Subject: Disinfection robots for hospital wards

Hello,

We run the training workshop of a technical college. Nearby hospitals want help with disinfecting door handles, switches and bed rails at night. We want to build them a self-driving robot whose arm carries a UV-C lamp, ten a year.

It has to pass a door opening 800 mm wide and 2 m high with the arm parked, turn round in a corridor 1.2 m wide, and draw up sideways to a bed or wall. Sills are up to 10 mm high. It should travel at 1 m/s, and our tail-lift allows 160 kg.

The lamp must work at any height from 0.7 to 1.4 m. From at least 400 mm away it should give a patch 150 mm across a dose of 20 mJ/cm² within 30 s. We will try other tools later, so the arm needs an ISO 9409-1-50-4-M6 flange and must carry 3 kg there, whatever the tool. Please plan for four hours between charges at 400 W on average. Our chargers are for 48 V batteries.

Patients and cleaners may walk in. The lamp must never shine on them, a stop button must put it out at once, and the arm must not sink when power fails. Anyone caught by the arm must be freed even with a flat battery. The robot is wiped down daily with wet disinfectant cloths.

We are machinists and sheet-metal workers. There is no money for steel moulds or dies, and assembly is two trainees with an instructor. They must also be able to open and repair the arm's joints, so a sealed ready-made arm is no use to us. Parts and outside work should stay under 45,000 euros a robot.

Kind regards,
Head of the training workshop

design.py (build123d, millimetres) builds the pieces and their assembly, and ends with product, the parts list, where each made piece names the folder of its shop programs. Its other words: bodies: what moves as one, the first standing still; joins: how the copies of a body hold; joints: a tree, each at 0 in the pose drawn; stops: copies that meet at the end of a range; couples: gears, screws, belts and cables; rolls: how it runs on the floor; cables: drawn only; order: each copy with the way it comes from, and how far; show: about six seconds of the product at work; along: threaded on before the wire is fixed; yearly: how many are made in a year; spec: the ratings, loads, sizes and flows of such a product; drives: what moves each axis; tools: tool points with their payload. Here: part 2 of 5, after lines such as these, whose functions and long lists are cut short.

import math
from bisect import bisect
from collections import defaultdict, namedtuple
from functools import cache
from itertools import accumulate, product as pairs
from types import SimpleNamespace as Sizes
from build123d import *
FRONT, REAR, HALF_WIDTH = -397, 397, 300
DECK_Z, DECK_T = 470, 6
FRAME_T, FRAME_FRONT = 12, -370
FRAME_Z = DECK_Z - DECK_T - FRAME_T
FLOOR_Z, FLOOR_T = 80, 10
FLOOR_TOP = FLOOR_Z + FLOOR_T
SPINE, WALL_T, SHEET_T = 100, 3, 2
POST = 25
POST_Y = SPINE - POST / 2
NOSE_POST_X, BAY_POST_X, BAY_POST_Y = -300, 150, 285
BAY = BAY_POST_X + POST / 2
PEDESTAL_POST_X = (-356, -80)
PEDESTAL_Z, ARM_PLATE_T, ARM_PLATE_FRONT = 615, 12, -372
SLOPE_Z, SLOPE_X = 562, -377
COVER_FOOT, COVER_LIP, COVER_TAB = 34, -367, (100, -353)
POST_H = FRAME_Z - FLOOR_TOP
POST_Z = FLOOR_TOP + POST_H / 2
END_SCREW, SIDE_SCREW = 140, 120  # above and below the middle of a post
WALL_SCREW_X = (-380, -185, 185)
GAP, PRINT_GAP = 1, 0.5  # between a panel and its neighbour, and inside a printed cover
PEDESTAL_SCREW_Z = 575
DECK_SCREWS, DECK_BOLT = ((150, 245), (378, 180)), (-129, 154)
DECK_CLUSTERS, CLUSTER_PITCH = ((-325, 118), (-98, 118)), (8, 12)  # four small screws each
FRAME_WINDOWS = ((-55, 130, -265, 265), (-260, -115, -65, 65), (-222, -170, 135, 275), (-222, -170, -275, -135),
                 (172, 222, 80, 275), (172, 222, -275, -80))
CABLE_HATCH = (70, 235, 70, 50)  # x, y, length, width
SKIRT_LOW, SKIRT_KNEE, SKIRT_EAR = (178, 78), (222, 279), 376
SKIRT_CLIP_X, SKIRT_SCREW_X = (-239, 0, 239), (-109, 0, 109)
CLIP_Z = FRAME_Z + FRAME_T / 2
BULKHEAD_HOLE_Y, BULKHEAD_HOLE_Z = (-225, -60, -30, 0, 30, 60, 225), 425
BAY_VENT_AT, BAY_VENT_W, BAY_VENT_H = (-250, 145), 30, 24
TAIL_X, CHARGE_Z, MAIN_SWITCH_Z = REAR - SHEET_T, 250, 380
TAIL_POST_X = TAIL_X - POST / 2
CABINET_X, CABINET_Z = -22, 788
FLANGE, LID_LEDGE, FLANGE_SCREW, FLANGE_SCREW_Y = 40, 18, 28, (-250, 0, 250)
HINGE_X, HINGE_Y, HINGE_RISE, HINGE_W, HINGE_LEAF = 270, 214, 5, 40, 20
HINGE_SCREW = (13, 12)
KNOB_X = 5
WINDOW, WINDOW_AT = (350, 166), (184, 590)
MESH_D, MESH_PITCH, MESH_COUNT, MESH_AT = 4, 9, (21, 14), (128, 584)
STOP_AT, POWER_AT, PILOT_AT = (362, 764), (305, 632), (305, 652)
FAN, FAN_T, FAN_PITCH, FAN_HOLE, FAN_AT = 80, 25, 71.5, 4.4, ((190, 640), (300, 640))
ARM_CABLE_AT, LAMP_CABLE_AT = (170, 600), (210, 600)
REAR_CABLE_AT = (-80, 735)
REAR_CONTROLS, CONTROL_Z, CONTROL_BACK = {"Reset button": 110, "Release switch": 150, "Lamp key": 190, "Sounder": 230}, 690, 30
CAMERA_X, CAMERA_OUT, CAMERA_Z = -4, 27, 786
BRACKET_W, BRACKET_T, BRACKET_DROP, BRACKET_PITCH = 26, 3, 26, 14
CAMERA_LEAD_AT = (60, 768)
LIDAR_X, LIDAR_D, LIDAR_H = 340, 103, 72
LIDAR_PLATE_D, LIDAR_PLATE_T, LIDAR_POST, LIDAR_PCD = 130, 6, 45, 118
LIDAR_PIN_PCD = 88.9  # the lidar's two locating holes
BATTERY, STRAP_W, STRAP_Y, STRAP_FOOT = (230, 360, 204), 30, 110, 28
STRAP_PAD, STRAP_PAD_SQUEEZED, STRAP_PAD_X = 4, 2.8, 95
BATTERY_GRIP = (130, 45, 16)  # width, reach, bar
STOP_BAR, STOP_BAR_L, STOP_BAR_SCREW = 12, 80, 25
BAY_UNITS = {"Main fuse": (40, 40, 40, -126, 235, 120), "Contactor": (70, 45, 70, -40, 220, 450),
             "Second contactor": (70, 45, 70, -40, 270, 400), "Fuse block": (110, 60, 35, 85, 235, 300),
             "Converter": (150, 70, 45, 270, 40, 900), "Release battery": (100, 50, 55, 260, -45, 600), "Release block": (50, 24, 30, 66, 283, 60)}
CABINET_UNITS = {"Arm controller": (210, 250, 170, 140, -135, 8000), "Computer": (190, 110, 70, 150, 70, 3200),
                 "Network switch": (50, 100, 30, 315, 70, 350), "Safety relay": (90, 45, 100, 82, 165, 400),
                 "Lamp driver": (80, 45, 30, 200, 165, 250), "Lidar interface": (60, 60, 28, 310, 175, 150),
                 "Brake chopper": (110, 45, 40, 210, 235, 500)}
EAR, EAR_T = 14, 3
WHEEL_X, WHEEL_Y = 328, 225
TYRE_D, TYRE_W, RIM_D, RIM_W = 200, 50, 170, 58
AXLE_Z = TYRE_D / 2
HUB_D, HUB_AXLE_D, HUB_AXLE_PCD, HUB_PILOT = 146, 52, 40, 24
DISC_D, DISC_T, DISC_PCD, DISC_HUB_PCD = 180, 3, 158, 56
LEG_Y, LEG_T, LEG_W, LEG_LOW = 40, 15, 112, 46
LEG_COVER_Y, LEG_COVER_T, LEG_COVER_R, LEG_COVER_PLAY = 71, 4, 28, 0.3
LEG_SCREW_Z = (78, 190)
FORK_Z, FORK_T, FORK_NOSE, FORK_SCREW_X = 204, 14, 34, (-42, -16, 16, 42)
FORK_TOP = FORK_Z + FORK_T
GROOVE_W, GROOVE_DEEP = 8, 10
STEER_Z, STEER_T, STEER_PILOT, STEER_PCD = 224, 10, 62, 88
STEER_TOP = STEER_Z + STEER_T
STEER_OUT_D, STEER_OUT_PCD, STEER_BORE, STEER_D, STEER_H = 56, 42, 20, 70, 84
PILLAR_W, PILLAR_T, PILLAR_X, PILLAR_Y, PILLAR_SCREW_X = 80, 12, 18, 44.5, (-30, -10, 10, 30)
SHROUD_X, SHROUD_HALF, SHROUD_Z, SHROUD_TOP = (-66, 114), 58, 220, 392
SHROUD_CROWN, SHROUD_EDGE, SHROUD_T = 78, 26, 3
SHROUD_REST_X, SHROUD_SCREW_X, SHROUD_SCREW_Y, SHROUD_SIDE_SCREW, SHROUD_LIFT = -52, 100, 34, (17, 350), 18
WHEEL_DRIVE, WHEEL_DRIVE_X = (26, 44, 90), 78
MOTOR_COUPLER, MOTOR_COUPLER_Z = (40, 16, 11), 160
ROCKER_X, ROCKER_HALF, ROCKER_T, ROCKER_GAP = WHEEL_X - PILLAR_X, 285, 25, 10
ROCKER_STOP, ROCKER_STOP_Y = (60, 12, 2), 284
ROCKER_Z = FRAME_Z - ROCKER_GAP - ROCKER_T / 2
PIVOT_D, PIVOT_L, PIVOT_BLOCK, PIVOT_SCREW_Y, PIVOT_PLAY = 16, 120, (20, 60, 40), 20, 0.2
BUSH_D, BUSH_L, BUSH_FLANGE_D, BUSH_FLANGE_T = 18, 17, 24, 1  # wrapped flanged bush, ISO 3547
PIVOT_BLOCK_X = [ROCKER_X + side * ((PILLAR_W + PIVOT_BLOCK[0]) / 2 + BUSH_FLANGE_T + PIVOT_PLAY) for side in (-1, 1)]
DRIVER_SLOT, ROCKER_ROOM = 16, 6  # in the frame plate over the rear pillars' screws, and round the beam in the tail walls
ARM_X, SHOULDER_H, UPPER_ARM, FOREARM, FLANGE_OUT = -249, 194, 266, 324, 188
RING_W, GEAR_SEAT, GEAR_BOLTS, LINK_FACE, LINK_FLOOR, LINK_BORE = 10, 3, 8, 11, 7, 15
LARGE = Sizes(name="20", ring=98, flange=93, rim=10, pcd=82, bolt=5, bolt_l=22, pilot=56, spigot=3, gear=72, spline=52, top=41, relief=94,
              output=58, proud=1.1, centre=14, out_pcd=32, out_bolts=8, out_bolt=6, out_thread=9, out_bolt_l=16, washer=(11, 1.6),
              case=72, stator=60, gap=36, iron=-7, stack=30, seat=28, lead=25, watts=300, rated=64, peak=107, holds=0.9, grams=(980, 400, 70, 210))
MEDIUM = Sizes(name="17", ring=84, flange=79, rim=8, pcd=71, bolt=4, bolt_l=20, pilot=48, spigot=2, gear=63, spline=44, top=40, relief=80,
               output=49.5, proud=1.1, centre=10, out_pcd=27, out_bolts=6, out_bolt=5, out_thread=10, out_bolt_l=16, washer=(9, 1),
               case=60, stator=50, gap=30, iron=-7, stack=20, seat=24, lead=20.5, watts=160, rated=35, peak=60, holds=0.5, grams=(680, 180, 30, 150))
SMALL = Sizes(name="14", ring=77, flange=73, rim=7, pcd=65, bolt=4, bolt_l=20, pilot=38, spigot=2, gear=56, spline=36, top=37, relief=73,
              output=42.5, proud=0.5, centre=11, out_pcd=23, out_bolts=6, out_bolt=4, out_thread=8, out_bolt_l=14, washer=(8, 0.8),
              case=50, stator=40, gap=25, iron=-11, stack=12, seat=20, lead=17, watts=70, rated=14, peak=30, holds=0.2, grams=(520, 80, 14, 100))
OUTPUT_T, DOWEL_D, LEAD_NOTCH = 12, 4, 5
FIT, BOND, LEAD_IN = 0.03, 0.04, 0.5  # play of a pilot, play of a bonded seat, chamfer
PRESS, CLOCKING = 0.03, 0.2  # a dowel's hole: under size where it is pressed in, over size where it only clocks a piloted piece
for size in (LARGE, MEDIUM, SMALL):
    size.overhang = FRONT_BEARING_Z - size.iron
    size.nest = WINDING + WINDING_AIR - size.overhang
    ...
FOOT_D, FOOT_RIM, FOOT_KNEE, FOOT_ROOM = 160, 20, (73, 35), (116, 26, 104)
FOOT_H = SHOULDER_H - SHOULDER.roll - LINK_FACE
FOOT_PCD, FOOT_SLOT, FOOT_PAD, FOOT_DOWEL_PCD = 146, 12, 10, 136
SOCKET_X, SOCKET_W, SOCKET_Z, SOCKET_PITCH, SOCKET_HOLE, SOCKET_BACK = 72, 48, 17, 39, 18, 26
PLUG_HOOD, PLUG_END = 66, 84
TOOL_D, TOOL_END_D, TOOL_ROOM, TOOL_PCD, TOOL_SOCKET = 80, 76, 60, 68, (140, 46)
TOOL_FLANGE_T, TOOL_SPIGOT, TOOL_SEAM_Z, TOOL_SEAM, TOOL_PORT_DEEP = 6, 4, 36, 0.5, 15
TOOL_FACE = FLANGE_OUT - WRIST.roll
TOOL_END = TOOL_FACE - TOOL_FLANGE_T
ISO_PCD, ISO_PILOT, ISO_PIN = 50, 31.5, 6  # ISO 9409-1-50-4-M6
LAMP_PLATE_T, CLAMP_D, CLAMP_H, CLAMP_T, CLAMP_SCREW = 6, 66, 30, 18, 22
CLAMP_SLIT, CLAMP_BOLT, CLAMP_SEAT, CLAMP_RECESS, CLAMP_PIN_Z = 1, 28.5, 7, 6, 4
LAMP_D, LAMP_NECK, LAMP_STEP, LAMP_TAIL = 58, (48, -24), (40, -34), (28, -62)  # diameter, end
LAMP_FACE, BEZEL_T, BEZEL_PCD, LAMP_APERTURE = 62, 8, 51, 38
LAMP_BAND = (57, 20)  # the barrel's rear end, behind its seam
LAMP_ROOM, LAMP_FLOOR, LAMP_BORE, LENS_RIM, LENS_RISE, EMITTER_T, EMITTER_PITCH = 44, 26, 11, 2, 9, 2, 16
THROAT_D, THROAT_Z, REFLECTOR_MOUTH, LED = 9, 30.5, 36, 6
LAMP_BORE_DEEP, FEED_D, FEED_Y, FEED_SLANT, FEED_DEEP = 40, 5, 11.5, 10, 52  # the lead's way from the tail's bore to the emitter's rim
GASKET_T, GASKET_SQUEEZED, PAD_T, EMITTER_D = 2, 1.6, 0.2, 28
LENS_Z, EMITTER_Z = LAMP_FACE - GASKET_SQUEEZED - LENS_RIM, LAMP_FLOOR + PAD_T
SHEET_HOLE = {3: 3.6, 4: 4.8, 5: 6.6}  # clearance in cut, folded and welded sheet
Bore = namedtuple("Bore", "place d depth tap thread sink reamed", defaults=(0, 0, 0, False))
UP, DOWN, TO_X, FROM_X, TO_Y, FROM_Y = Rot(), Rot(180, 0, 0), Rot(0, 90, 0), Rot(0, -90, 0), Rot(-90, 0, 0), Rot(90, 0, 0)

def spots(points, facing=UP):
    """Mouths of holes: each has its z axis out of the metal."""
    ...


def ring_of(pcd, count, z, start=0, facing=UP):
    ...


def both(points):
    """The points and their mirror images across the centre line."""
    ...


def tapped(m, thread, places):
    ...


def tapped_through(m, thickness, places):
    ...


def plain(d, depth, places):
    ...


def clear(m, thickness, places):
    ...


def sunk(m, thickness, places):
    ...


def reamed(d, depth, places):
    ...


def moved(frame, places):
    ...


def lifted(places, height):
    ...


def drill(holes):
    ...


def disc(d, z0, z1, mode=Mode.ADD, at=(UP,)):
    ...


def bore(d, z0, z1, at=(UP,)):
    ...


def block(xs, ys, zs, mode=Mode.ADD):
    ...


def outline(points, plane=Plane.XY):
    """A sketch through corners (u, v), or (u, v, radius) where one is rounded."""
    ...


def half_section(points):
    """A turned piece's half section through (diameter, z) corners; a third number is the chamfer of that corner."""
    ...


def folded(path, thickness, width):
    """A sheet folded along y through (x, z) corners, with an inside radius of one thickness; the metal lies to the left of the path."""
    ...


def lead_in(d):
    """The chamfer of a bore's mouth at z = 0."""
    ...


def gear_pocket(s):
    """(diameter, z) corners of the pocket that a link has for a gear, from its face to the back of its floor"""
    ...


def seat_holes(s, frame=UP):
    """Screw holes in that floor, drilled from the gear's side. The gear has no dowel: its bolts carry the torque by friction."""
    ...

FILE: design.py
# ---------------------------------------------------------------- arm: foot, tool end and lamp
FOOT_DRIVE = Pos(0, 0, FOOT_H + LINK_FACE) * DOWN
FOOT_BOLTS = ring_of(FOOT_PCD, 6, FOOT_PAD, 30)
FOOT_DOWELS = ring_of(FOOT_DOWEL_PCD, 2, 0, 60, DOWN)
SOCKET = Pos(SOCKET_X, 0, SOCKET_Z) * TO_X
SOCKET_SCREWS = moved(SOCKET, spots([(0, -SOCKET_PITCH / 2, 0), (0, SOCKET_PITCH / 2, 0)]))
FOOT_HOLES = (seat_holes(LARGE, FOOT_DRIVE) + clear(6, FOOT_PAD, FOOT_BOLTS) + reamed(6.02, 10, FOOT_DOWELS)
              + plain(SOCKET_HOLE, SOCKET_X - FOOT_ROOM[0] / 2 + 2, [SOCKET]) + tapped(3, 7, SOCKET_SCREWS))


def foot_section():
    room_d, room_h, crown = FOOT_ROOM
    r, neck, knee = FOOT_D / 2, (LARGE.ring / 2, FOOT_H), FOOT_KNEE
    pocket = [(d, FOOT_H + LINK_FACE - z, *edge) for d, z, *edge in gear_pocket(LARGE)]
    with BuildSketch(Plane.XZ) as flare:
        with BuildLine():
            TangentArc((r, FOOT_RIM), knee, tangent=(0, 1))
            RadiusArc(knee, neck, 110)
            Polyline(neck, (r + 1, FOOT_H), (r + 1, FOOT_RIM), (r, FOOT_RIM))
        make_face()
    return half_section([(FOOT_D, 0, LEAD_IN), (FOOT_D, FOOT_H), *pocket, (crown, pocket[-1][1]), (room_d, room_h),
                         (room_d, 0, LEAD_IN)]) - flare.sketch


def make_foot():
    section = foot_section()
    with BuildPart() as foot:
        revolve(section, Axis.Z)
        with BuildSketch(Plane.XY.offset(FOOT_PAD)):
            with PolarLocations(FOOT_PCD / 2 + FOOT_SLOT, 6, 30):
                SlotCenterToCenter(2 * FOOT_SLOT, FOOT_SLOT)
        extrude(amount=FOOT_H, mode=Mode.SUBTRACT)
        block((SOCKET_X, FOOT_D), (-SOCKET_W / 2, SOCKET_W / 2), (0, FOOT_H), Mode.SUBTRACT)
        drill(FOOT_HOLES)
    return foot.part


TOOL_SCREWS = ring_of(TOOL_PCD, 4, TOOL_FACE)
TOOL_PORT = Rot(0, 0, TOOL_SOCKET[0]) * Pos(TOOL_D / 2, 0, TOOL_SOCKET[1]) * TO_X
TOOL_HOLES = seat_holes(SMALL) + tapped(3, 8, lifted(TOOL_SCREWS, -TOOL_FLANGE_T)) + tapped(12, TOOL_PORT_DEEP, [TOOL_PORT])


def make_tool_cylinder():
    with BuildPart() as tool:
        revolve(half_section([*gear_pocket(SMALL), (TOOL_ROOM, SMALL.floor), (TOOL_ROOM, TOOL_END, LEAD_IN), (TOOL_END_D, TOOL_END),
                              (TOOL_D, TOOL_END - 5), (TOOL_D, TOOL_SEAM_Z), (TOOL_D - 2 * TOOL_SEAM, TOOL_SEAM_Z), (SMALL.ring, LINK_FACE)]), Axis.Z)
        drill(TOOL_HOLES)
    return tool.part


ISO_BOLTS, ISO_DOWEL = ring_of(ISO_PCD, 4, TOOL_FACE, 45), ring_of(ISO_PCD, 1, TOOL_FACE)
TOOL_FLANGE_HOLES = (sunk(3, TOOL_FLANGE_T, TOOL_SCREWS) + tapped_through(6, TOOL_FLANGE_T + TOOL_SPIGOT, ISO_BOLTS)
                     + reamed(ISO_PIN, TOOL_FLANGE_T + TOOL_SPIGOT + 2, ISO_DOWEL))


def make_tool_flange():
    back = TOOL_END - TOOL_SPIGOT
    with BuildPart() as flange:
        revolve(half_section([(TOOL_ROOM - FIT, back, LEAD_IN), (TOOL_ROOM - FIT, TOOL_END), (TOOL_END_D, TOOL_END), (TOOL_END_D, TOOL_FACE, 0.3),
                              (ISO_PILOT, TOOL_FACE, LEAD_IN), (ISO_PILOT, back, LEAD_IN)]), Axis.Z)
        drill(TOOL_FLANGE_HOLES)
    return flange.part


LAMP_PLATE_BOLTS = lifted(ISO_BOLTS, LAMP_PLATE_T)
CLAMP_SCREWS = ring_of(2 * CLAMP_SCREW, 2, TOOL_FACE, 90, DOWN)
LAMP_PLATE_HOLES = sunk(6, LAMP_PLATE_T, LAMP_PLATE_BOLTS) + sunk(4, LAMP_PLATE_T, CLAMP_SCREWS) + reamed(ISO_PIN + BOND / 2, LAMP_PLATE_T + 2,
    lifted(ISO_DOWEL, LAMP_PLATE_T))
LAMP = Pos(0, 0, TOOL_FACE + LAMP_PLATE_T + CLAMP_H) * TO_X
CLAMP_BOLTS, CLAMP_PIN = spots(both([(-CLAMP_SEAT, CLAMP_BOLT, 0)]), FROM_X), Pos(CLAMP_H, 0, CLAMP_PIN_Z) * TO_X
CLAMP_HOLES = (tapped(4, 10, spots(both([(CLAMP_H, CLAMP_SCREW, 0)]), TO_X)) + tapped(3, 10, lifted(CLAMP_BOLTS, -CLAMP_SEAT - CLAMP_SLIT / 2))
               + reamed(DOWEL_D - PRESS, CLAMP_H - LAMP_NECK[0] / 2 + 2, [CLAMP_PIN]))
CLAMP_CAP_HOLES = clear(3, CLAMP_SEAT, CLAMP_BOLTS)


def make_lamp_plate():
    with BuildPart() as plate:
        revolve(half_section([(0, TOOL_FACE - 3), (ISO_PILOT - FIT, TOOL_FACE - 3, LEAD_IN), (ISO_PILOT - FIT, TOOL_FACE),
                              (TOOL_END_D, TOOL_FACE, 0.3),
                              (TOOL_END_D, TOOL_FACE + LAMP_PLATE_T, 1), (0, TOOL_FACE + LAMP_PLATE_T)]), Axis.Z)
        drill(LAMP_PLATE_HOLES)
    return plate.part


def make_lamp_clamp():
    """The saddle of a split clamp. Its pin stands off the middle, so that the lamp lies in it one way only."""
    with BuildPart() as clamp:
        block((CLAMP_SLIT / 2, CLAMP_H), (-CLAMP_D / 2, CLAMP_D / 2), (-CLAMP_T / 2, CLAMP_T / 2))
        bore(LAMP_NECK[0], -CLAMP_T, CLAMP_T)
        drill(CLAMP_HOLES)
    return clamp.part


def make_clamp_cap():
    with BuildPart() as cap:
        with BuildSketch():
            Circle(CLAMP_D / 2)
            Circle(LAMP_NECK[0] / 2, mode=Mode.SUBTRACT)
            split(bisect_by=Plane.YZ.offset(-CLAMP_SLIT / 2), keep=Keep.BOTTOM)
        extrude(amount=CLAMP_T / 2, both=True)
        with BuildSketch(Plane.YZ.offset(-CLAMP_SEAT)):
            for side in (-1, 1):
                SlotCenterPoint((side * CLAMP_D / 2, 0), (side * CLAMP_BOLT, 0), CLAMP_RECESS)
        extrude(amount=-CLAMP_D, mode=Mode.SUBTRACT)
        drill(CLAMP_CAP_HOLES)
    return cap.part


BEZEL_SCREWS = ring_of(BEZEL_PCD, 3, LAMP_FACE + BEZEL_T)
EMITTER_SCREWS = ring_of(EMITTER_PITCH + 4, 2, EMITTER_Z + EMITTER_T)
EMITTER_PADS = [(side * 7, FEED_Y - 2) for side in (-1, 1)]
LAMP_PORT = Pos(0, 0, LAMP_TAIL[1]) * DOWN
LAMP_LEAD = Pos(0, LAMP_TAIL[0] / 2, LAMP_TAIL[1] + 16) * TO_Y
LAMP_FEED = Pos(0, FEED_Y, LAMP_FLOOR) * Rot(-FEED_SLANT, 0, 0)
LAMP_HOLES = (tapped(3, 8, lifted(BEZEL_SCREWS, -BEZEL_T)) + tapped(2.5, 6, lifted(EMITTER_SCREWS, -EMITTER_T - PAD_T))
              + plain(FEED_D, FEED_DEEP, lifted([LAMP_FEED], 1)) + [Bore(LAMP_PORT, LAMP_BORE, LAMP_BORE_DEEP, 12, 10)]
              + tapped(8, 7, [LAMP_LEAD]) + plain(DOWEL_D + CLOCKING, 6, lifted([CLAMP_PIN], LAMP_NECK[0] / 2 - CLAMP_H)))


def make_lamp_body(hollow=True):
    """Solid behind the emitter: it is the heat sink."""
    (band, band_z), (neck, neck_z), (step, step_z), (tail, tail_z) = LAMP_BAND, LAMP_NECK, LAMP_STEP, LAMP_TAIL
    with BuildPart() as lamp:
        revolve(half_section([(tail, tail_z, 1), (tail, step_z), (step, step_z, 1), (step, neck_z), (neck, neck_z, 1),
                              (neck, CLAMP_T / 2), (band, CLAMP_T / 2, 1), (band, band_z), (LAMP_D, band_z),
                              (LAMP_D, LAMP_FACE, LEAD_IN), (0, LAMP_FACE), (0, tail_z)]), Axis.Z)
        if hollow:
            bore(LAMP_ROOM, LAMP_FLOOR, LAMP_FACE)
            add(lead_in(LAMP_ROOM).moved(Pos(0, 0, LAMP_FACE)), mode=Mode.SUBTRACT)
            drill(LAMP_HOLES)
    return lamp.part


def make_reflector():
    """Its skirt stands round the emitter, clear of the screws and the lead"""
    with BuildPart() as reflector:
        revolve(half_section([(LAMP_ROOM - 0.1, LAMP_FLOOR, LEAD_IN), (LAMP_ROOM - 0.1, LENS_Z, 0.3), (REFLECTOR_MOUTH, LENS_Z),
                              (THROAT_D, THROAT_Z + 0.3), (THROAT_D, THROAT_Z), (EMITTER_D + 2, THROAT_Z), (EMITTER_D + 2, LAMP_FLOOR, LEAD_IN)]), Axis.Z)
    return reflector.part


BEZEL_HOLES = sunk(3, BEZEL_T, BEZEL_SCREWS)


def make_bezel():
    with BuildPart() as bezel:
        revolve(half_section([(LAMP_D + 2, LAMP_FACE, LEAD_IN), (LAMP_D + 2, LAMP_FACE + BEZEL_T, LEAD_IN), (LAMP_APERTURE, LAMP_FACE + BEZEL_T, 3),
                              (LAMP_APERTURE, LAMP_FACE)]), Axis.Z)
        drill(BEZEL_HOLES)
    return bezel.part


def emitter_outline(z):
    """Round, with a notch through which the lead comes up."""
    with BuildSketch(Plane.XY.offset(z)) as sketch:
        Circle(EMITTER_D / 2)
        SlotCenterPoint((0, EMITTER_D / 2), (0, FEED_Y), FEED_D + 1, mode=Mode.SUBTRACT)
    return sketch.sketch


def make_emitter():
    """Four dies in one package; its two solder pads lie on the front, beside the notch"""
    front = EMITTER_Z + EMITTER_T
    with BuildPart() as emitter:
        extrude(emitter_outline(EMITTER_Z), EMITTER_T)
        block((-LED / 2, LED / 2), (-LED / 2, LED / 2), (front, front + 1))
        disc(3, 0, 0.3, at=flat(EMITTER_PADS, front))
        drill(clear(2.5, EMITTER_T, EMITTER_SCREWS))
    return emitter.part


def make_thermal_pad():
    with BuildPart() as pad:
        extrude(emitter_outline(LAMP_FLOOR), PAD_T)
        drill(clear(2.5, EMITTER_T, EMITTER_SCREWS))
    return pad.part


def make_lens():
    rim, dome = LAMP_ROOM / 2 - 0.1, LAMP_APERTURE / 2
    with BuildPart() as lens:
        with BuildSketch(Plane.XZ):
            with BuildLine():
                TangentArc((0, LENS_RIM + LENS_RISE), (dome, LENS_RIM), tangent=(1, 0))
                Polyline((dome, LENS_RIM), (rim, LENS_RIM), (rim, 0), (0, 0), (0, LENS_RIM + LENS_RISE))
            make_face()
        revolve(axis=Axis.Z)
    return lens.part


def make_round_socket():
    with BuildPart() as socket:
        extrude(outline(box_corners(-10, 10, -10, 10, 2)), 2)
        disc(3, 2, 3, at=ring_of(20, 4, 0, 45))
        disc(12, -9, 8)
        bore(8, 4, 8)
    return socket.part


def make_vent_plug():
    with BuildPart() as plug:
        disc(12, -9, 0)
        hexagon(14, 0, 3)
    return plug.part


def make_arm_socket():
    """A feed-through: the shoulder's lead plugs into its back."""
    with BuildPart() as socket:
        disc(SOCKET_HOLE - 1, -SOCKET_BACK, 0)
        block((-14, 14), (-23, 23), (0, 3))
        block((-12, 12), (-15, 15), (3, 16))
        drill(clear(3, 3, spots([(0, -SOCKET_PITCH / 2, 3), (0, SOCKET_PITCH / 2, 3)])))
    return socket.part


def make_arm_plug():
    """A hood with its locking stirrup on two pins, and a ribbed gland."""
    with BuildPart() as plug:
        block((-15, 15), (-18, 18), (8, PLUG_HOOD))
        fillet(plug.edges().filter_by(Axis.Z), 4)
        chamfer(plug.faces().sort_by(Axis.Z)[-1].edges(), 3)
        extrude(outline([(6, 16, 4), (6, 28, 4), (-12, 40), (-21, 40, 2), (-21, 30, 2), (-8, 16)], Plane.XZ), 21, both=True)
        disc(6, -23, 23, at=[Pos(0, 0, 22) * TO_Y])
        block((-12, 12), (-15, 15), (8, 16), Mode.SUBTRACT)
        hexagon(20, PLUG_HOOD, PLUG_HOOD + 5)
        disc(18, PLUG_HOOD, PLUG_END)
        disc(22, 0, 2.5, at=[Pos(0, 0, PLUG_HOOD + z) for z in (7, 11, 15)])
    return plug.part


DRIVE_SIZES = {s.name: s for s in (LARGE, MEDIUM, SMALL)}


# ---------------------------------------------------------------- plates and panels
def flat(points, z=0):
    return spots([(x, y, z) for x, y in points])


def under(points):
    return spots([(x, y, 0) for x, y in points], DOWN)


def box_corners(x0, x1, y0, y1, radius=0):
    return [(x0, y0, radius), (x1, y0, radius), (x1, y1, radius), (x0, y1, radius)]


def ears(length, x=0, y=0):
    return [(x + side * (length + EAR) / 2, y) for side in (-1, 1)]


def unit_screws(units):
    return [p for length, _, _, x, y, _ in units.values() for p in ears(length, x, y)]


def edge_holes(xs, y, z):
    return spots([(x, y, z) for x in xs], TO_Y) + spots([(x, -y, z) for x in xs], FROM_Y)


POSTS = both([(NOSE_POST_X, POST_Y), (-BAY_POST_X, BAY_POST_Y), (BAY_POST_X, BAY_POST_Y), (TAIL_POST_X, POST_Y)])
PEDESTAL_POSTS = both([(x, POST_Y) for x in PEDESTAL_POST_X])
STRAP_X = BATTERY[0] / 2 + 1 + SHEET_T
STRAP_SCREWS = both([(side * (STRAP_X + STRAP_FOOT - 10), STRAP_Y) for side in (-1, 1)])
STOP_BARS = both([(0, BATTERY[1] / 2 + GAP + STOP_BAR / 2)])
STOP_BAR_SCREWS = [(side * STOP_BAR_SCREW, y) for _, y in STOP_BARS for side in (-1, 1)]
COVER_FOOT_SCREWS = both([(FRONT + COVER_FOOT - 12, 60)])
COVER_TAB_SCREWS = both([(COVER_TAB[1] - 7, 36)])
MODULES = {"front left": Pos(-WHEEL_X, -WHEEL_Y), "front right": Pos(-WHEEL_X, WHEEL_Y),
           "rear left": Pos(WHEEL_X, -WHEEL_Y) * Rot(0, 0, 180), "rear right": Pos(WHEEL_X, WHEEL_Y) * Rot(0, 0, 180)}
PILLARS, PILLAR_SCREWS = both([(PILLAR_X, PILLAR_Y)]), both([(PILLAR_X + x, PILLAR_Y) for x in PILLAR_SCREW_X])
FRONT_MODULES, REAR_MODULES = ([at for corner, at in MODULES.items() if end in corner] for end in ("front", "rear"))
PIVOT_SCREWS = both([(x, PIVOT_SCREW_Y) for x in PIVOT_BLOCK_X])
CLUSTER_SCREWS = both([(x + u * CLUSTER_PITCH[0], y + v * CLUSTER_PITCH[1]) for x, y in DECK_CLUSTERS for u, v in pairs((-0.5, 0.5), repeat=2)])
CABINET_SCREWS = [(CABINET_X + FLANGE_SCREW, y) for y in FLANGE_SCREW_Y]
CABINET_REAR_SCREWS = spots([(REAR, y, CLIP_Z) for y in FLANGE_SCREW_Y], TO_X)
BULKHEAD_HOLES = [(y, BULKHEAD_HOLE_Z) for y in BULKHEAD_HOLE_Y]

FLOOR_HOLES = (sunk(8, FLOOR_T, under(POSTS)) + sunk(4, FLOOR_T, under(COVER_FOOT_SCREWS))
               + tapped_through(5, FLOOR_T, flat(STRAP_SCREWS + STOP_BAR_SCREWS, FLOOR_T))
               + tapped_through(4, FLOOR_T, flat(unit_screws(BAY_UNITS), FLOOR_T))
               + tapped(4, 10, edge_holes(SKIRT_SCREW_X, HALF_WIDTH, FLOOR_T / 2) + edge_holes(WALL_SCREW_X, SPINE, FLOOR_T / 2)))


def make_floor_plate():
    wing = BAY + SHEET_T
    side = [(FRONT, SPINE), (-wing, SPINE), (-wing, HALF_WIDTH, 3), (wing, HALF_WIDTH, 3), (wing, SPINE), (TAIL_X, SPINE)]
    with BuildPart() as plate:
        extrude(outline([(x, -y, *r) for x, y, *r in side] + side[::-1]), FLOOR_T)
        drill(FLOOR_HOLES)
    return plate.part


STOP_BAR_HOLES = clear(5, STOP_BAR, flat([(-STOP_BAR_SCREW, 0), (STOP_BAR_SCREW, 0)], STOP_BAR / 2))


def make_stop_bar():
    """Keeps the battery from sliding out sideways"""
    with BuildPart() as bar:
        Box(STOP_BAR_L, STOP_BAR, STOP_BAR)
        drill(STOP_BAR_HOLES)
    return bar.part


FRAME_HOLES = (sunk(8, FRAME_T, flat(POSTS + PIVOT_SCREWS, FRAME_T) + under(PEDESTAL_POSTS))
               + sunk(6, FRAME_T, [m * p for m in FRONT_MODULES for p in flat(PILLAR_SCREWS, FRAME_T)])
               + tapped(5, 12, moved(Pos(-SHEET_T, 0, -FRAME_Z), CABINET_REAR_SCREWS)) + tapped_through(5, FRAME_T, flat(both(DECK_SCREWS), FRAME_T))
               + tapped_through(8, FRAME_T, flat(both([DECK_BOLT]), FRAME_T)) + tapped(3, 8, flat(CLUSTER_SCREWS, FRAME_T))
               + tapped(4, 10, edge_holes(SKIRT_CLIP_X, HALF_WIDTH, FRAME_T / 2)))


def make_frame_plate():
    with BuildPart() as plate:
        extrude(outline(box_corners(FRAME_FRONT, TAIL_X, -HALF_WIDTH, HALF_WIDTH, 5)), FRAME_T)
        for window in FRAME_WINDOWS:
            extrude(outline(box_corners(*window, 15)), FRAME_T, mode=Mode.SUBTRACT)
        with BuildSketch():
            with Locations(*(m * p for m in REAR_MODULES for p in flat(PILLARS))):
                SlotOverall(PILLAR_W, DRIVER_SLOT)
        extrude(amount=FRAME_T, mode=Mode.SUBTRACT)
        drill(FRAME_HOLES)
    return plate.part


DECK_HOLES = (sunk(5, DECK_T, flat(both(DECK_SCREWS), DECK_T)) + tapped_through(5, DECK_T, flat(CABINET_SCREWS, DECK_T))
              + clear(8, DECK_T, flat(both([DECK_BOLT]), DECK_T)) + sunk(3, DECK_T, flat(CLUSTER_SCREWS, DECK_T))
              + tapped_through(4, DECK_T, flat(unit_screws(CABINET_UNITS), DECK_T)))


def make_deck():
    notch = SPINE + WALL_T + GAP
    side = [(CABINET_X, notch), (FRONT, notch, 2), (FRONT, HALF_WIDTH, 2), (TAIL_X - GAP / 2, HALF_WIDTH, 2)]
    with BuildPart() as deck:
        extrude(outline([(x, -y, *r) for x, y, *r in side] + side[::-1]), DECK_T)
        with BuildSketch():
            with Locations(CABLE_HATCH[:2]):
                RectangleRounded(*CABLE_HATCH[2:], 10)
        extrude(amount=DECK_T, mode=Mode.SUBTRACT)
        drill(DECK_HOLES)
    return deck.part

ARM_PLATE_HOLES = (sunk(6, ARM_PLATE_T, flat(PEDESTAL_POSTS, ARM_PLATE_T)) + tapped_through(3, ARM_PLATE_T, flat(COVER_TAB_SCREWS, ARM_PLATE_T))
                   + tapped_through(6, ARM_PLATE_T, moved(Pos(ARM_X, 0, ARM_PLATE_T - FOOT_PAD), FOOT_BOLTS))
                   + [Bore(Pos(ARM_X, 0, ARM_PLATE_T) * p * DOWN, d, ARM_PLATE_T + 2, reamed=True)
                      for p, d in zip(FOOT_DOWELS, (6 - PRESS, 6 + BOND / 2))])


def make_arm_plate():
    with BuildPart() as plate:
        extrude(outline(box_corners(ARM_PLATE_FRONT, CABINET_X - GAP, -SPINE, SPINE)), ARM_PLATE_T)
        drill(ARM_PLATE_HOLES)
    return plate.part


def post_ends(height, top, bottom):
    return tapped(top, 20, spots([(0, 0, height / 2)])) + tapped(bottom, 20, spots([(0, 0, -height / 2)], DOWN))


POST_HOLES = post_ends(POST_H, 8, 8) + tapped(4, 10, spots([(POST / 2, 0, z) for z in (-END_SCREW, END_SCREW)], TO_X)
                                              + spots([(0, POST / 2, z) for z in (-SIDE_SCREW, SIDE_SCREW)], TO_Y))
PEDESTAL_POST_H = PEDESTAL_Z - ARM_PLATE_T - FRAME_Z - FRAME_T
PEDESTAL_POST_Z = FRAME_Z + FRAME_T + PEDESTAL_POST_H / 2
PEDESTAL_POST_HOLES = post_ends(PEDESTAL_POST_H, 6, 8) + tapped(4, 10, spots([(0, POST / 2, PEDESTAL_SCREW_Z - PEDESTAL_POST_Z)], TO_Y))


def make_frame_post():
    with BuildPart() as post:
        Box(POST, POST, POST_H)
        drill(POST_HOLES)
    return post.part


def make_pedestal_post():
    with BuildPart() as post:
        Box(POST, POST, PEDESTAL_POST_H)
        drill(PEDESTAL_POST_HOLES)
    return post.part


# An upright panel is drawn lying, with the height as its y.
FLOOR_MID = FLOOR_Z + FLOOR_T / 2
PEDESTAL_WALL_SCREWS = ([(x, FLOOR_MID) for x in WALL_SCREW_X[:2]] + [(NOSE_POST_X, POST_Z + z) for z in (-SIDE_SCREW, SIDE_SCREW)]
                        + [(x, PEDESTAL_SCREW_Z) for x in PEDESTAL_POST_X])
TAIL_WALL_SCREWS = [(WALL_SCREW_X[2], FLOOR_MID)] + [(TAIL_POST_X, POST_Z + z) for z in (-SIDE_SCREW, SIDE_SCREW)]
TAIL_PANEL_SCREWS = list(pairs((-POST_Y, POST_Y), (POST_Z - END_SCREW, POST_Z + END_SCREW)))
BULKHEAD_SCREWS = list(pairs((-BAY_POST_Y, BAY_POST_Y), (POST_Z - END_SCREW, POST_Z + END_SCREW)))
SKIRT_SCREWS, SKIRT_CLIPS = [(x, FLOOR_MID) for x in SKIRT_SCREW_X], [(x, CLIP_Z) for x in SKIRT_CLIP_X]
BRACKET_SCREWS = [(side * BRACKET_PITCH / 2, 8 - BRACKET_DROP) for side in (-1, 1)]
FAN_SCREWS = [(x + u, z + v) for x, z in FAN_AT for u, v in pairs((-FAN_PITCH / 2, FAN_PITCH / 2), repeat=2)]
GROMMET_HOLE, STOP_HOLE, POWER_HOLE, PILOT_HOLE = 16, 22.4, 16.3, 8.3  # 22, 16 and 8 mm panel parts


def panel(corners, thickness, holes):
    """A flat panel with round holes, given as {diameter: centres}."""
    extrude(outline(corners), thickness, dir=(0, 0, 1))
    for d, centres in holes.items():
        bore(d, 0, thickness, flat(centres))


def make_pedestal_wall():
    low, high, slot_end = FRAME_Z - GAP, FRAME_Z + FRAME_T + GAP, FRAME_FRONT - GAP
    with BuildPart() as wall:
        panel([(FRONT, FLOOR_Z - 2), (-BAY - SHEET_T - GAP, FLOOR_Z - 2), (-BAY - SHEET_T - GAP, low), (slot_end, low), (slot_end, high),
               (CABINET_X - GAP, high),
               (CABINET_X - GAP, PEDESTAL_Z), (SLOPE_X - 1, PEDESTAL_Z, 3), (FRONT, SLOPE_Z, 3)], WALL_T, {SHEET_HOLE[4]: PEDESTAL_WALL_SCREWS})
    return wall.part


def make_tail_wall():
    """Notched for the rocker: with its screws out, it drops clear of the beam and slides off the rear"""
    corners = box_corners(BAY + SHEET_T + GAP, REAR, FLOOR_Z - 2, FRAME_Z - GAP, 2)
    half, low, high = PILLAR_W / 2 + ROCKER_ROOM, ROCKER_Z - ROCKER_T / 2 - ROCKER_ROOM, FRAME_Z - GAP
    notch = [(ROCKER_X + half, high, 2), (ROCKER_X + half, low, 3), (ROCKER_X - half, low, 3), (ROCKER_X - half, high, 2)]
    with BuildPart() as wall:
        panel(corners[:3] + notch + corners[3:], WALL_T, {SHEET_HOLE[4]: TAIL_WALL_SCREWS})
    return wall.part


def make_tail_panel():
    with BuildPart() as wall:
        panel(box_corners(GAP - SPINE, SPINE - GAP, FLOOR_Z - 2, FRAME_Z - GAP, 2), SHEET_T,
              {SHEET_HOLE[4]: TAIL_PANEL_SCREWS, STOP_HOLE: [(0, CHARGE_Z), (0, MAIN_SWITCH_Z)]})
    return wall.part


def make_bulkhead():
    with BuildPart() as wall:
        panel(box_corners(GAP - HALF_WIDTH, HALF_WIDTH - GAP, FLOOR_TOP + GAP, FRAME_Z - GAP, 2), SHEET_T,
              {SHEET_HOLE[4]: BULKHEAD_SCREWS, GROMMET_HOLE: BULKHEAD_HOLES, STOP_HOLE: [BAY_VENT_AT]})
    return wall.part


def make_skirt():
    end = [(*SKIRT_LOW, 28), (*SKIRT_KNEE, 20), (REAR, SKIRT_EAR, 40), (REAR, DECK_Z, 3)]
    with BuildPart() as skirt:
        panel(end + [(-x, z, r) for x, z, r in end[::-1]], WALL_T, {SHEET_HOLE[4]: SKIRT_SCREWS + SKIRT_CLIPS})
    return skirt.part


def cabinet_side(holes):
    panel(box_corners(CABINET_X, REAR, DECK_Z, CABINET_Z, 1), SHEET_T,
          {SHEET_HOLE[3]: [(CAMERA_X + u, CAMERA_Z + v) for u, v in BRACKET_SCREWS], GROMMET_HOLE: [CAMERA_LEAD_AT], **holes})


def make_cabinet_left():
    with BuildPart() as wall:
        cabinet_side({STOP_HOLE: [STOP_AT]})
        with BuildSketch():
            with Locations(WINDOW_AT):
                RectangleRounded(*WINDOW, 12)
        extrude(amount=SHEET_T, mode=Mode.SUBTRACT)
    return wall.part


def make_cabinet_right():
    with BuildPart() as wall:
        cabinet_side({SHEET_HOLE[4]: FAN_SCREWS})
        with BuildSketch():
            with Locations(*FAN_AT):
                with GridLocations(1, 10, 1, 6):
                    SlotOverall(FAN - 28, 6)
        extrude(amount=SHEET_T, mode=Mode.SUBTRACT)
    return wall.part


def make_vent_panel():
    with BuildPart() as vent:
        with BuildSketch():
            with Locations(WINDOW_AT):
                RectangleRounded(WINDOW[0] + 20, WINDOW[1] + 20, 5)
        extrude(amount=SHEET_T)
        with Locations((*MESH_AT, SHEET_T / 2)):
            with GridLocations(MESH_PITCH, MESH_PITCH, *MESH_COUNT):
                Cylinder(MESH_D / 2, SHEET_T, mode=Mode.SUBTRACT)
        bore(POWER_HOLE, 0, SHEET_T, flat([POWER_AT]))
        bore(PILOT_HOLE, 0, SHEET_T, flat([PILOT_AT]))
    return vent.part


def make_hood(width, height, depth):
    """Welded from sheet; open only at its back and below, so that air passes and splashes stay out"""
    with BuildPart() as hood:
        block((-width / 2, width / 2), (-height, 0), (0, depth))
        chamfer(hood.faces().sort_by(Axis.Z)[-1].edges(), 1)
        block((SHEET_T - width / 2, width / 2 - SHEET_T), (-height - 1, -SHEET_T), (-1, depth - SHEET_T), Mode.SUBTRACT)
    return hood.part


def hinge_screws(side):
    return [(HINGE_X + side * HINGE_SCREW[0], y + v) for y in (-HINGE_Y, HINGE_Y) for v in (-HINGE_SCREW[1], HINGE_SCREW[1])]


def make_lid():
    half = HALF_WIDTH - SHEET_T - 1.5 * GAP
    with BuildPart() as lid:
        panel(box_corners(CABINET_X, HINGE_X - GAP, -half, half, 2), SHEET_T, {SHEET_HOLE[4]: hinge_screws(-1) + [(KNOB_X, 0)]})
    return lid.part


LIDAR_POSTS, LIDAR_PINS = ring_of(LIDAR_PCD, 4, 0, 45), ring_of(LIDAR_PIN_PCD, 2, 0)
INCH_HOLE = 6.8  # for 1/4-20


def make_lidar_plate():
    with BuildPart() as plate:
        disc(LIDAR_PLATE_D, 0, LIDAR_PLATE_T)
        bore(INCH_HOLE, 0, LIDAR_PLATE_T)
        drill(LIDAR_PLATE_HOLES)
    return plate.part


LIDAR_PLATE_HOLES = sunk(3, LIDAR_PLATE_T, lifted(LIDAR_POSTS, LIDAR_PLATE_T)) + reamed(DOWEL_D - PRESS, LIDAR_PLATE_T + 2,
    lifted(LIDAR_PINS, LIDAR_PLATE_T))

# Folded sheets: the corners of one face, in x and z
CABINET_INSIDE = 2 * (HALF_WIDTH - SHEET_T)
COVER_TOP, COVER_W = PEDESTAL_Z + SHEET_T, 2 * (SPINE - GAP)
FRONT_COVER_PATH = [(COVER_TAB[1], COVER_TOP), (SLOPE_X, COVER_TOP), (FRONT, SLOPE_Z), (FRONT, FLOOR_TOP), (FRONT + COVER_FOOT, FLOOR_TOP)]
CABINET_FRONT_PATH = [(CABINET_X + LID_LEDGE, CABINET_Z - SHEET_T), (CABINET_X, CABINET_Z - SHEET_T), (CABINET_X, DECK_Z),
                      (CABINET_X + FLANGE, DECK_Z)]
CABINET_REAR_PATH = [(REAR, FRAME_Z), (REAR, CABINET_Z), (HINGE_X + GAP, CABINET_Z)]
STRAP_TOP = BATTERY[2] + STRAP_PAD_SQUEEZED
STRAP_PATH = [(-STRAP_X - STRAP_FOOT, 0), (SHEET_T - STRAP_X, 0), (SHEET_T - STRAP_X, STRAP_TOP), (STRAP_X - SHEET_T, STRAP_TOP),
              (STRAP_X - SHEET_T, 0), (STRAP_X + STRAP_FOOT, 0)]
BRACKET_PATH = [(CAMERA_OUT + 12, 0), (0, 0), (0, -BRACKET_DROP)]
CLINCH_HOLE = 5.4


def through_sheet(d, places, thickness=SHEET_T):
    bore(d, -thickness, 0, places)


def make_front_cover():
    with BuildPart() as cover:
        folded(FRONT_COVER_PATH, SHEET_T, COVER_W)
        for side in (-1, 1):
            block((COVER_LIP, 0), (side * COVER_TAB[0] / 2, side * SPINE), (PEDESTAL_Z - 1, COVER_TOP + 1), Mode.SUBTRACT)
        through_sheet(CLINCH_HOLE, flat(COVER_FOOT_SCREWS, FLOOR_TOP + SHEET_T))
        through_sheet(SHEET_HOLE[3], flat(COVER_TAB_SCREWS, COVER_TOP))
    return cover.part


FRONT_GLANDS = spots([(CABINET_X, *at) for at in (LAMP_CABLE_AT, ARM_CABLE_AT)], FROM_X)
REAR_GROMMET = Pos(REAR, *REAR_CABLE_AT) * TO_X
CONTROLS = {name: Pos(REAR, y, CONTROL_Z) * TO_X for name, y in REAR_CONTROLS.items()}
REAR_BRACKET = Pos(REAR, 0, CAMERA_Z + 6)
BRACKET_HOLES = spots([(BRACKET_T, u, v) for u, v in BRACKET_SCREWS], TO_X)


def make_cabinet_front():
    with BuildPart() as wall:
        folded(CABINET_FRONT_PATH, SHEET_T, CABINET_INSIDE)
        through_sheet(SHEET_HOLE[5], flat(CABINET_SCREWS, DECK_Z + SHEET_T))
        through_sheet(POWER_HOLE, FRONT_GLANDS)
    return wall.part


def make_cabinet_rear():
    with BuildPart() as wall:
        folded(CABINET_REAR_PATH, SHEET_T, CABINET_INSIDE)
        through_sheet(SHEET_HOLE[5], CABINET_REAR_SCREWS)
        through_sheet(STOP_HOLE, CONTROLS.values())
        through_sheet(CLINCH_HOLE, flat(hinge_screws(1), CABINET_Z))
        through_sheet(SHEET_HOLE[3], moved(Pos(LIDAR_X, 0, CABINET_Z), LIDAR_POSTS) + lifted(moved(REAR_BRACKET, BRACKET_HOLES), -BRACKET_T))
        through_sheet(GROMMET_HOLE, [REAR_GROMMET])
    return wall.part


def make_battery_strap():
    with BuildPart() as strap:
        folded(STRAP_PATH, SHEET_T, STRAP_W)
        through_sheet(SHEET_HOLE[5], flat([(x, 0) for x, y in STRAP_SCREWS if y > 0], SHEET_T))
    return strap.part


def make_camera_bracket():
    with BuildPart() as bracket:
        folded(BRACKET_PATH, BRACKET_T, BRACKET_W)
        through_sheet(SHEET_HOLE[3], BRACKET_HOLES, BRACKET_T)
        through_sheet(INCH_HOLE, flat([(CAMERA_OUT, 0)]), BRACKET_T)
    return bracket.part


# ---------------------------------------------------------------- wheel module
WHEEL = Pos(0, 0, AXLE_Z) * FROM_Y  # z along the axle, toward the leg
LEG = Pos(0, -LEG_Y, 0) * FROM_Y
MOTOR_COUPLER_SEAT = Pos(0, MOTOR_COUPLER_Z, LEG_T) * Rot(0, 0, 90)
STEER_FACE = FORK_TOP - 2
ACTUATOR_SCREWS, STEER_SCREWS = ring_of(STEER_PCD, 4, 0, 45), ring_of(STEER_OUT_PCD, 6, 0, 0, DOWN)
SHROUD_RESTS, SHROUD_SCREWS = (both([(x, SHROUD_SCREW_Y)]) for x in (SHROUD_REST_X, SHROUD_SCREW_X))
WHEEL_DRIVE_AT = Pos(WHEEL_DRIVE_X, 0) * Rot(0, 0, 90)
STEERING_PLATE_HOLES = (tapped_through(5, STEER_T, lifted(ACTUATOR_SCREWS, STEER_T))
                        + tapped_through(4, STEER_T, moved(WHEEL_DRIVE_AT, flat(ears(WHEEL_DRIVE[1]), STEER_T)))
                        + clear(4, STEER_T, flat(SHROUD_SCREWS, STEER_T)) + sunk(6, STEER_T, under(PILLAR_SCREWS)))


def make_steering_plate():
    inset = SHROUD_T + PRINT_GAP
    with BuildPart() as plate:
        extrude(outline(box_corners(SHROUD_X[0] + inset, SHROUD_X[1] - inset, inset - SHROUD_HALF, SHROUD_HALF - inset, SHROUD_EDGE - inset)),
                STEER_T)
        bore(STEER_PILOT, 0, STEER_T)
        add(lead_in(STEER_PILOT).moved(Pos(0, 0, STEER_T)), mode=Mode.SUBTRACT)
        drill(STEERING_PLATE_HOLES)
    return plate.part


def shroud_side_screws(side):
    step, z = SHROUD_SIDE_SCREW
    return spots([(PILLAR_X + x, side * SHROUD_HALF, z) for x in (-step, step)], TO_Y if side > 0 else FROM_Y)


SHROUD_BOSS = SHROUD_HALF - PILLAR_Y - PILLAR_T / 2


def pillar_holes(height):
    return (tapped(6, 18, flat([(x, 0) for x in PILLAR_SCREW_X], height) + under([(x, 0) for x in PILLAR_SCREW_X]))
            + tapped_through(4, PILLAR_T, moved(Pos(-PILLAR_X, -PILLAR_Y, -STEER_TOP), lifted(shroud_side_screws(1), -SHROUD_BOSS))))


def make_pillar(height):
    """Two of these join a front module to the frame plate, or a rear module to the rocker"""
    with BuildPart() as pillar:
        block((-PILLAR_W / 2, PILLAR_W / 2), (-PILLAR_T / 2, PILLAR_T / 2), (0, height))
        drill(pillar_holes(height))
    return pillar.part


ROCKER = Pos(ROCKER_X, 0, ROCKER_Z)
ROCKER_FACES = [Pos(PILLAR_W / 2, 0, 0) * TO_X, Pos(-PILLAR_W / 2, 0, 0) * FROM_X]
ROCKER_HOLES = (sunk(6, ROCKER_T, [Pos(-ROCKER_X, 0) * m * p for m in REAR_MODULES for p in flat(PILLAR_SCREWS, ROCKER_T / 2)])
                + [Bore(ROCKER_FACES[1], BUSH_D - 1, 3, sink=BUSH_D + 2 * LEAD_IN),
                   Bore(ROCKER_FACES[0], BUSH_D, PILLAR_W + 2, sink=BUSH_D + 2 * LEAD_IN, reamed=True)])
PIVOT_TOP = FRAME_Z - ROCKER_Z
PIVOT_FOOT = PIVOT_TOP - PIVOT_BLOCK[2]
PIVOT_BLOCK_HOLES = (tapped(8, 16, flat(both([(0, PIVOT_SCREW_Y)]), PIVOT_TOP))
                     + tapped_through(6, -PIVOT_FOOT - PIVOT_D / 2, spots([(0, 0, PIVOT_FOOT)], DOWN))
                     + [Bore(Pos(PIVOT_BLOCK[0] / 2, 0, 0) * TO_X, PIVOT_D + BOND / 2, PIVOT_BLOCK[0] + 2, sink=PIVOT_D + 2 * LEAD_IN, reamed=True)])


def make_rocker():
    with BuildPart() as beam:
        Box(PILLAR_W, 2 * ROCKER_HALF, ROCKER_T)
        drill(ROCKER_HOLES)
    return beam.part


def make_pivot_block():
    """Hangs under the frame plate; a set screw holds the rocker's pin in it"""
    thickness, width, _ = PIVOT_BLOCK
    with BuildPart() as lug:
        block((-thickness / 2, thickness / 2), (-width / 2, width / 2), (PIVOT_FOOT, PIVOT_TOP))
        drill(PIVOT_BLOCK_HOLES)
    return lug.part


def make_rocker_stop():
    with BuildPart() as pad:
        Box(*ROCKER_STOP, align=(Align.CENTER, Align.CENTER, Align.MAX))
    return pad.part


def make_rocker_bush():
    seat, inside, end = BUSH_D + BOND, PIVOT_D + 2 * FIT, BUSH_FLANGE_T - BUSH_L
    with BuildPart() as bush:
        revolve(half_section([(inside, end), (seat, end, 0.3), (seat, 0), (BUSH_FLANGE_D, 0), (BUSH_FLANGE_D, BUSH_FLANGE_T),
                              (inside, BUSH_FLANGE_T, LEAD_IN)]), Axis.Z)
    return bush.part


FORK_SCREWS = [(x, -LEG_Y - LEG_T / 2) for x in FORK_SCREW_X]
FORK_HOLES = sunk(5, FORK_T, flat(FORK_SCREWS, FORK_T) + STEER_SCREWS)


def make_fork_top():
    with BuildPart() as fork:
        extrude(outline([(-LEG_W / 2, -LEG_Y - LEG_T), (LEG_W / 2, -LEG_Y - LEG_T), (LEG_W / 2, FORK_NOSE, 30), (-LEG_W / 2, FORK_NOSE, 30)]), FORK_T)
        bore(STEER_OUT_D, STEER_FACE - FORK_Z, FORK_T)
        add(lead_in(STEER_OUT_D).moved(Pos(0, 0, FORK_T)), mode=Mode.SUBTRACT)
        with BuildSketch(Plane.XY.offset(FORK_T)):
            SlotCenterPoint((0, -LEG_Y), (0, 4), GROOVE_W)
        extrude(amount=-GROOVE_DEEP, mode=Mode.SUBTRACT)
        drill(FORK_HOLES)
    return fork.part


AXLE_SCREWS = ring_of(HUB_AXLE_PCD, 4, 0, 45)
LEG_COVER_SCREWS = [Pos(side * LEG_W / 2, z, LEG_T / 2) * facing for z in LEG_SCREW_Z for side, facing in ((-1, FROM_X), (1, TO_X))]
LEG_HOLES = (clear(6, LEG_T, moved(Pos(0, AXLE_Z, LEG_T), AXLE_SCREWS)) + tapped(5, 13, spots([(x, FORK_Z, LEG_T / 2) for x in FORK_SCREW_X], TO_Y))
             + tapped(3, 7, LEG_COVER_SCREWS))


def leg_corners(grow, top):
    r = LEG_COVER_R - LEG_COVER_T + grow
    return [(-LEG_W / 2 - grow, LEG_LOW - grow, r), (LEG_W / 2 + grow, LEG_LOW - grow, r), (LEG_W / 2 + grow, top), (-LEG_W / 2 - grow, top)]


def make_leg():
    with BuildPart() as leg:
        extrude(outline(leg_corners(0, FORK_Z)), LEG_T)
        bore(HUB_PILOT, 0, LEG_T, flat([(0, AXLE_Z)]))
        drill(LEG_HOLES)
    return leg.part


def make_leg_cover():
    deep, side, play = LEG_COVER_Y - LEG_Y, LEG_W / 2 + LEG_COVER_T, LEG_COVER_PLAY
    with BuildPart() as cover:
        extrude(outline(leg_corners(LEG_COVER_T, FORK_TOP)), deep)
        fillet(cover.faces().sort_by(Axis.Z)[-1].edges(), 4)
        extrude(outline([(FORK_TOP - 32, 0), (FORK_TOP, -22), (FORK_TOP, 0)], Plane.YZ), side, both=True)
        extrude(outline(leg_corners(play, FORK_TOP - 2)), deep - 2.5, mode=Mode.SUBTRACT)
        block((-LEG_W / 2 - play, LEG_W / 2 + play), (AXLE_Z, FORK_TOP + 1), (-30, LEG_T + PRINT_GAP), Mode.SUBTRACT)
        drill(sunk(3, LEG_COVER_T, lifted(LEG_COVER_SCREWS, LEG_COVER_T)))
    return cover.part


def shroud_body(inset):
    x0, x1 = SHROUD_X
    top, crown, low = SHROUD_TOP - inset, SHROUD_CROWN - inset, SHROUD_Z - inset
    with BuildPart() as solid:
        extrude(outline([(x0 + inset, low), (x1 - inset, low), (x1 - inset, top, crown), (x0 + inset, top, crown)], Plane.XZ), SHROUD_HALF - inset,
                both=True)
        fillet([e for f in solid.faces().filter_by(Axis.Y) for e in f.edges() if e.center().Z > low + 1], SHROUD_EDGE - inset)
    return solid.part


SHROUD_CABLE_X, SHROUD_CABLE_W, SHROUD_PILOT = 76, 16, 3.2


@cache
def shroud_shell():
    with BuildPart(mode=Mode.PRIVATE) as room:
        add(shroud_body(SHROUD_T))
        with BuildSketch(Plane.XY.offset(STEER_TOP)):
            for x, y in SHROUD_RESTS + SHROUD_SCREWS:
                SlotCenterPoint((x + math.copysign(10, x), y), (x, y), 11)
        extrude(amount=16, mode=Mode.SUBTRACT)
    with BuildPart() as shell:
        add(shroud_body(0))
        add(room.part, mode=Mode.SUBTRACT)
    return shell.part


def make_shroud():
    """Open behind the pillars: with the two screws of its outer side out, it lifts over the plate and slides off the end of the robot."""
    nose, heel = PILLAR_X - PILLAR_W / 2 - PRINT_GAP, PILLAR_X + PILLAR_W / 2
    inside, outside = PILLAR_Y - PILLAR_T / 2 - PRINT_GAP, PILLAR_Y + PILLAR_T / 2 + PRINT_GAP
    screws = shroud_side_screws(-1) + shroud_side_screws(1)
    with BuildPart() as shroud:
        add(shroud_shell())
        side = [(heel, inside), (nose, inside), (nose, outside), (SHROUD_X[1] + 1, outside)]
        extrude(outline([(x, -y) for x, y in side] + side[::-1]), FRAME_Z, dir=(0, 0, 1), mode=Mode.SUBTRACT)
        disc(12, -SHROUD_BOSS, -1, at=screws)
        bore(SHEET_HOLE[4], -SHROUD_BOSS, 0, screws)
    return shroud.part


def make_shroud_back():
    """Closes the shroud behind the pillars; the supply cables lie in its notch"""
    heel, half = PILLAR_X + PILLAR_W / 2 + PRINT_GAP, PILLAR_Y + PILLAR_T / 2
    with BuildPart() as back:
        add(shroud_shell())
        block((heel, SHROUD_X[1] + 1), (-half, half), (0, FRAME_Z), Mode.INTERSECT)
        bore(SHROUD_PILOT, STEER_TOP, STEER_TOP + 14, flat(SHROUD_SCREWS))
        with BuildSketch():
            SlotCenterPoint((heel, 0), (SHROUD_CABLE_X, 0), SHROUD_CABLE_W)
        extrude(amount=FRAME_Z, mode=Mode.SUBTRACT)
    return back.part


DISC_SCREWS, DISC_HUB_SCREWS = ring_of(DISC_PCD, 6, 0, 0), ring_of(DISC_HUB_PCD, 6, 0, 30)
WHEEL_SIDES = (Pos(0, 0, RIM_W / 2), DOWN * Pos(0, 0, RIM_W / 2))  # toward the leg, and the open side
RIM_HOLES = tapped(3, 9, [side * p for side in WHEEL_SIDES for p in DISC_SCREWS])
INNER_DISC_HOLES = sunk(3, DISC_T, lifted(DISC_SCREWS, DISC_T))
OUTER_DISC_HOLES = INNER_DISC_HOLES + sunk(3, DISC_T, lifted(DISC_HUB_SCREWS, DISC_T))


def make_rim():
    with BuildPart() as rim:
        revolve(half_section([(RIM_D, -RIM_W / 2, 1), (RIM_D, RIM_W / 2, 1), (HUB_D, RIM_W / 2, LEAD_IN), (HUB_D, -RIM_W / 2, LEAD_IN)]), Axis.Z)
        drill(RIM_HOLES)
    return rim.part


def make_inner_disc():
    with BuildPart() as plate:
        disc(DISC_D, 0, DISC_T)
        bore(HUB_AXLE_D + 4, 0, DISC_T)
        drill(INNER_DISC_HOLES)
    return plate.part


def make_outer_disc():
    with BuildPart() as plate:
        disc(DISC_D, 0, DISC_T)
        drill(OUTER_DISC_HOLES)
    return plate.part


# ---------------------------------------------------------------- bought parts of the base
def threaded(m, depth, places):
    """Tapped holes of a bought part."""
    return [Bore(p, m, depth, m, depth) for p in places]


def tap(holes):
    for h in holes:
        bore(h.d, -h.depth, 0, [h.place])


def make_tyre():
    with BuildPart() as tyre:
        disc(TYRE_D, -TYRE_W / 2, TYRE_W / 2)
        fillet(tyre.edges().filter_by(GeomType.CIRCLE), 8)
        bore(RIM_D + BOND, -TYRE_W, TYRE_W)
    return tyre.part


HUB_SHELL_HOLES = threaded(3, 7, moved(WHEEL_SIDES[1], DISC_HUB_SCREWS))
HUB_AXLE_HOLES = threaded(6, 13, lifted(AXLE_SCREWS, LEG_Y))


def make_hub_shell():
    with BuildPart() as shell:
        revolve(half_section([(0, -RIM_W / 2), (HUB_D - 0.05, -RIM_W / 2, 1), (HUB_D - 0.05, RIM_W / 2, 1), (HUB_AXLE_D + 0.1, RIM_W / 2),
                              (HUB_AXLE_D + 0.1, 21),
                              (HUB_D - 20, 21), (HUB_D - 20, -21), (0, -21)]), Axis.Z)
        tap(HUB_SHELL_HOLES)
    return shell.part


def make_hub_axle():
    with BuildPart() as axle:
        revolve(half_section([(0, -20.9), (HUB_D - 21, -20.9), (HUB_D - 21, 20.9), (HUB_AXLE_D, 20.9), (HUB_AXLE_D, LEG_Y), (HUB_PILOT - FIT, LEG_Y),
                              (HUB_PILOT - FIT, LEG_Y + 6, LEAD_IN), (0, LEG_Y + 6)]), Axis.Z)
        tap(HUB_AXLE_HOLES)
    return axle.part


ACTUATOR_FLANGE = 8
STEER_OUTPUT_HOLES = threaded(5, 11, moved(Pos(0, 0, STEER_FACE), STEER_SCREWS))


def make_steering_case():
    with BuildPart() as case:
        with BuildSketch(Plane.XY.offset(STEER_TOP)):
            RectangleRounded(75, 75, 5)
        extrude(amount=ACTUATOR_FLANGE)
        disc(STEER_D, STEER_TOP, STEER_TOP + STEER_H)
        disc(STEER_PILOT - FIT, STEER_Z, STEER_TOP)
        bore(STEER_OUT_D + 0.1, STEER_Z, STEER_TOP + 6)
        bore(STEER_BORE + 4.1, STEER_Z, STEER_TOP + STEER_H)
        drill(clear(5, ACTUATOR_FLANGE, lifted(ACTUATOR_SCREWS, STEER_TOP + ACTUATOR_FLANGE)))
    return case.part


def make_steering_output():
    with BuildPart() as output:
        revolve(half_section([(STEER_BORE, STEER_FACE), (STEER_OUT_D - FIT, STEER_FACE, LEAD_IN), (STEER_OUT_D - FIT, STEER_TOP + 5.9),
                              (STEER_BORE + 4, STEER_TOP + 5.9),
                              (STEER_BORE + 4, STEER_TOP + STEER_H), (STEER_BORE, STEER_TOP + STEER_H)]), Axis.Z)
        tap(STEER_OUTPUT_HOLES)
    return output.part


def make_unit(length, width, height):
    """A bought electrical unit on two ears, with its strip of plug-in terminals on top"""
    with BuildPart() as unit:
        block((-length / 2, length / 2), (-width / 2, width / 2), (0, height))
        fillet(unit.edges().filter_by(Axis.Z), 3)
        block((-length / 2 - EAR, length / 2 + EAR), (-10, 10), (0, EAR_T))
        block((4 - length / 2, length / 2 - 4), (-6, 6), (height, height + TERMINAL_H))
        drill(clear(4, EAR_T, flat(ears(length), EAR_T)))
    return unit.part


TERMINAL_H = 8


def make_battery():
    """With skirt, straps and stop bar off, it is drawn out to the left by its grip"""
    (length, width, height), (span, reach, bar) = BATTERY, BATTERY_GRIP
    with BuildPart() as battery:
        block((-length / 2, length / 2), (-width / 2, width / 2), (0, height))
        fillet(battery.edges().filter_by(Axis.Y), 5)
        block((-30, 30), (width / 2 - 36, width / 2 - 14), (height, height + TERMINAL_H))
        with BuildSketch(Plane.XY.offset((height - bar) / 2)):
            with Locations((0, -width / 2)):
                RectangleRounded(span, 2 * reach, bar)
                RectangleRounded(span - 1.5 * bar, 2 * reach - 1.5 * bar, bar / 4, mode=Mode.SUBTRACT)
        extrude(amount=bar)
    return battery.part
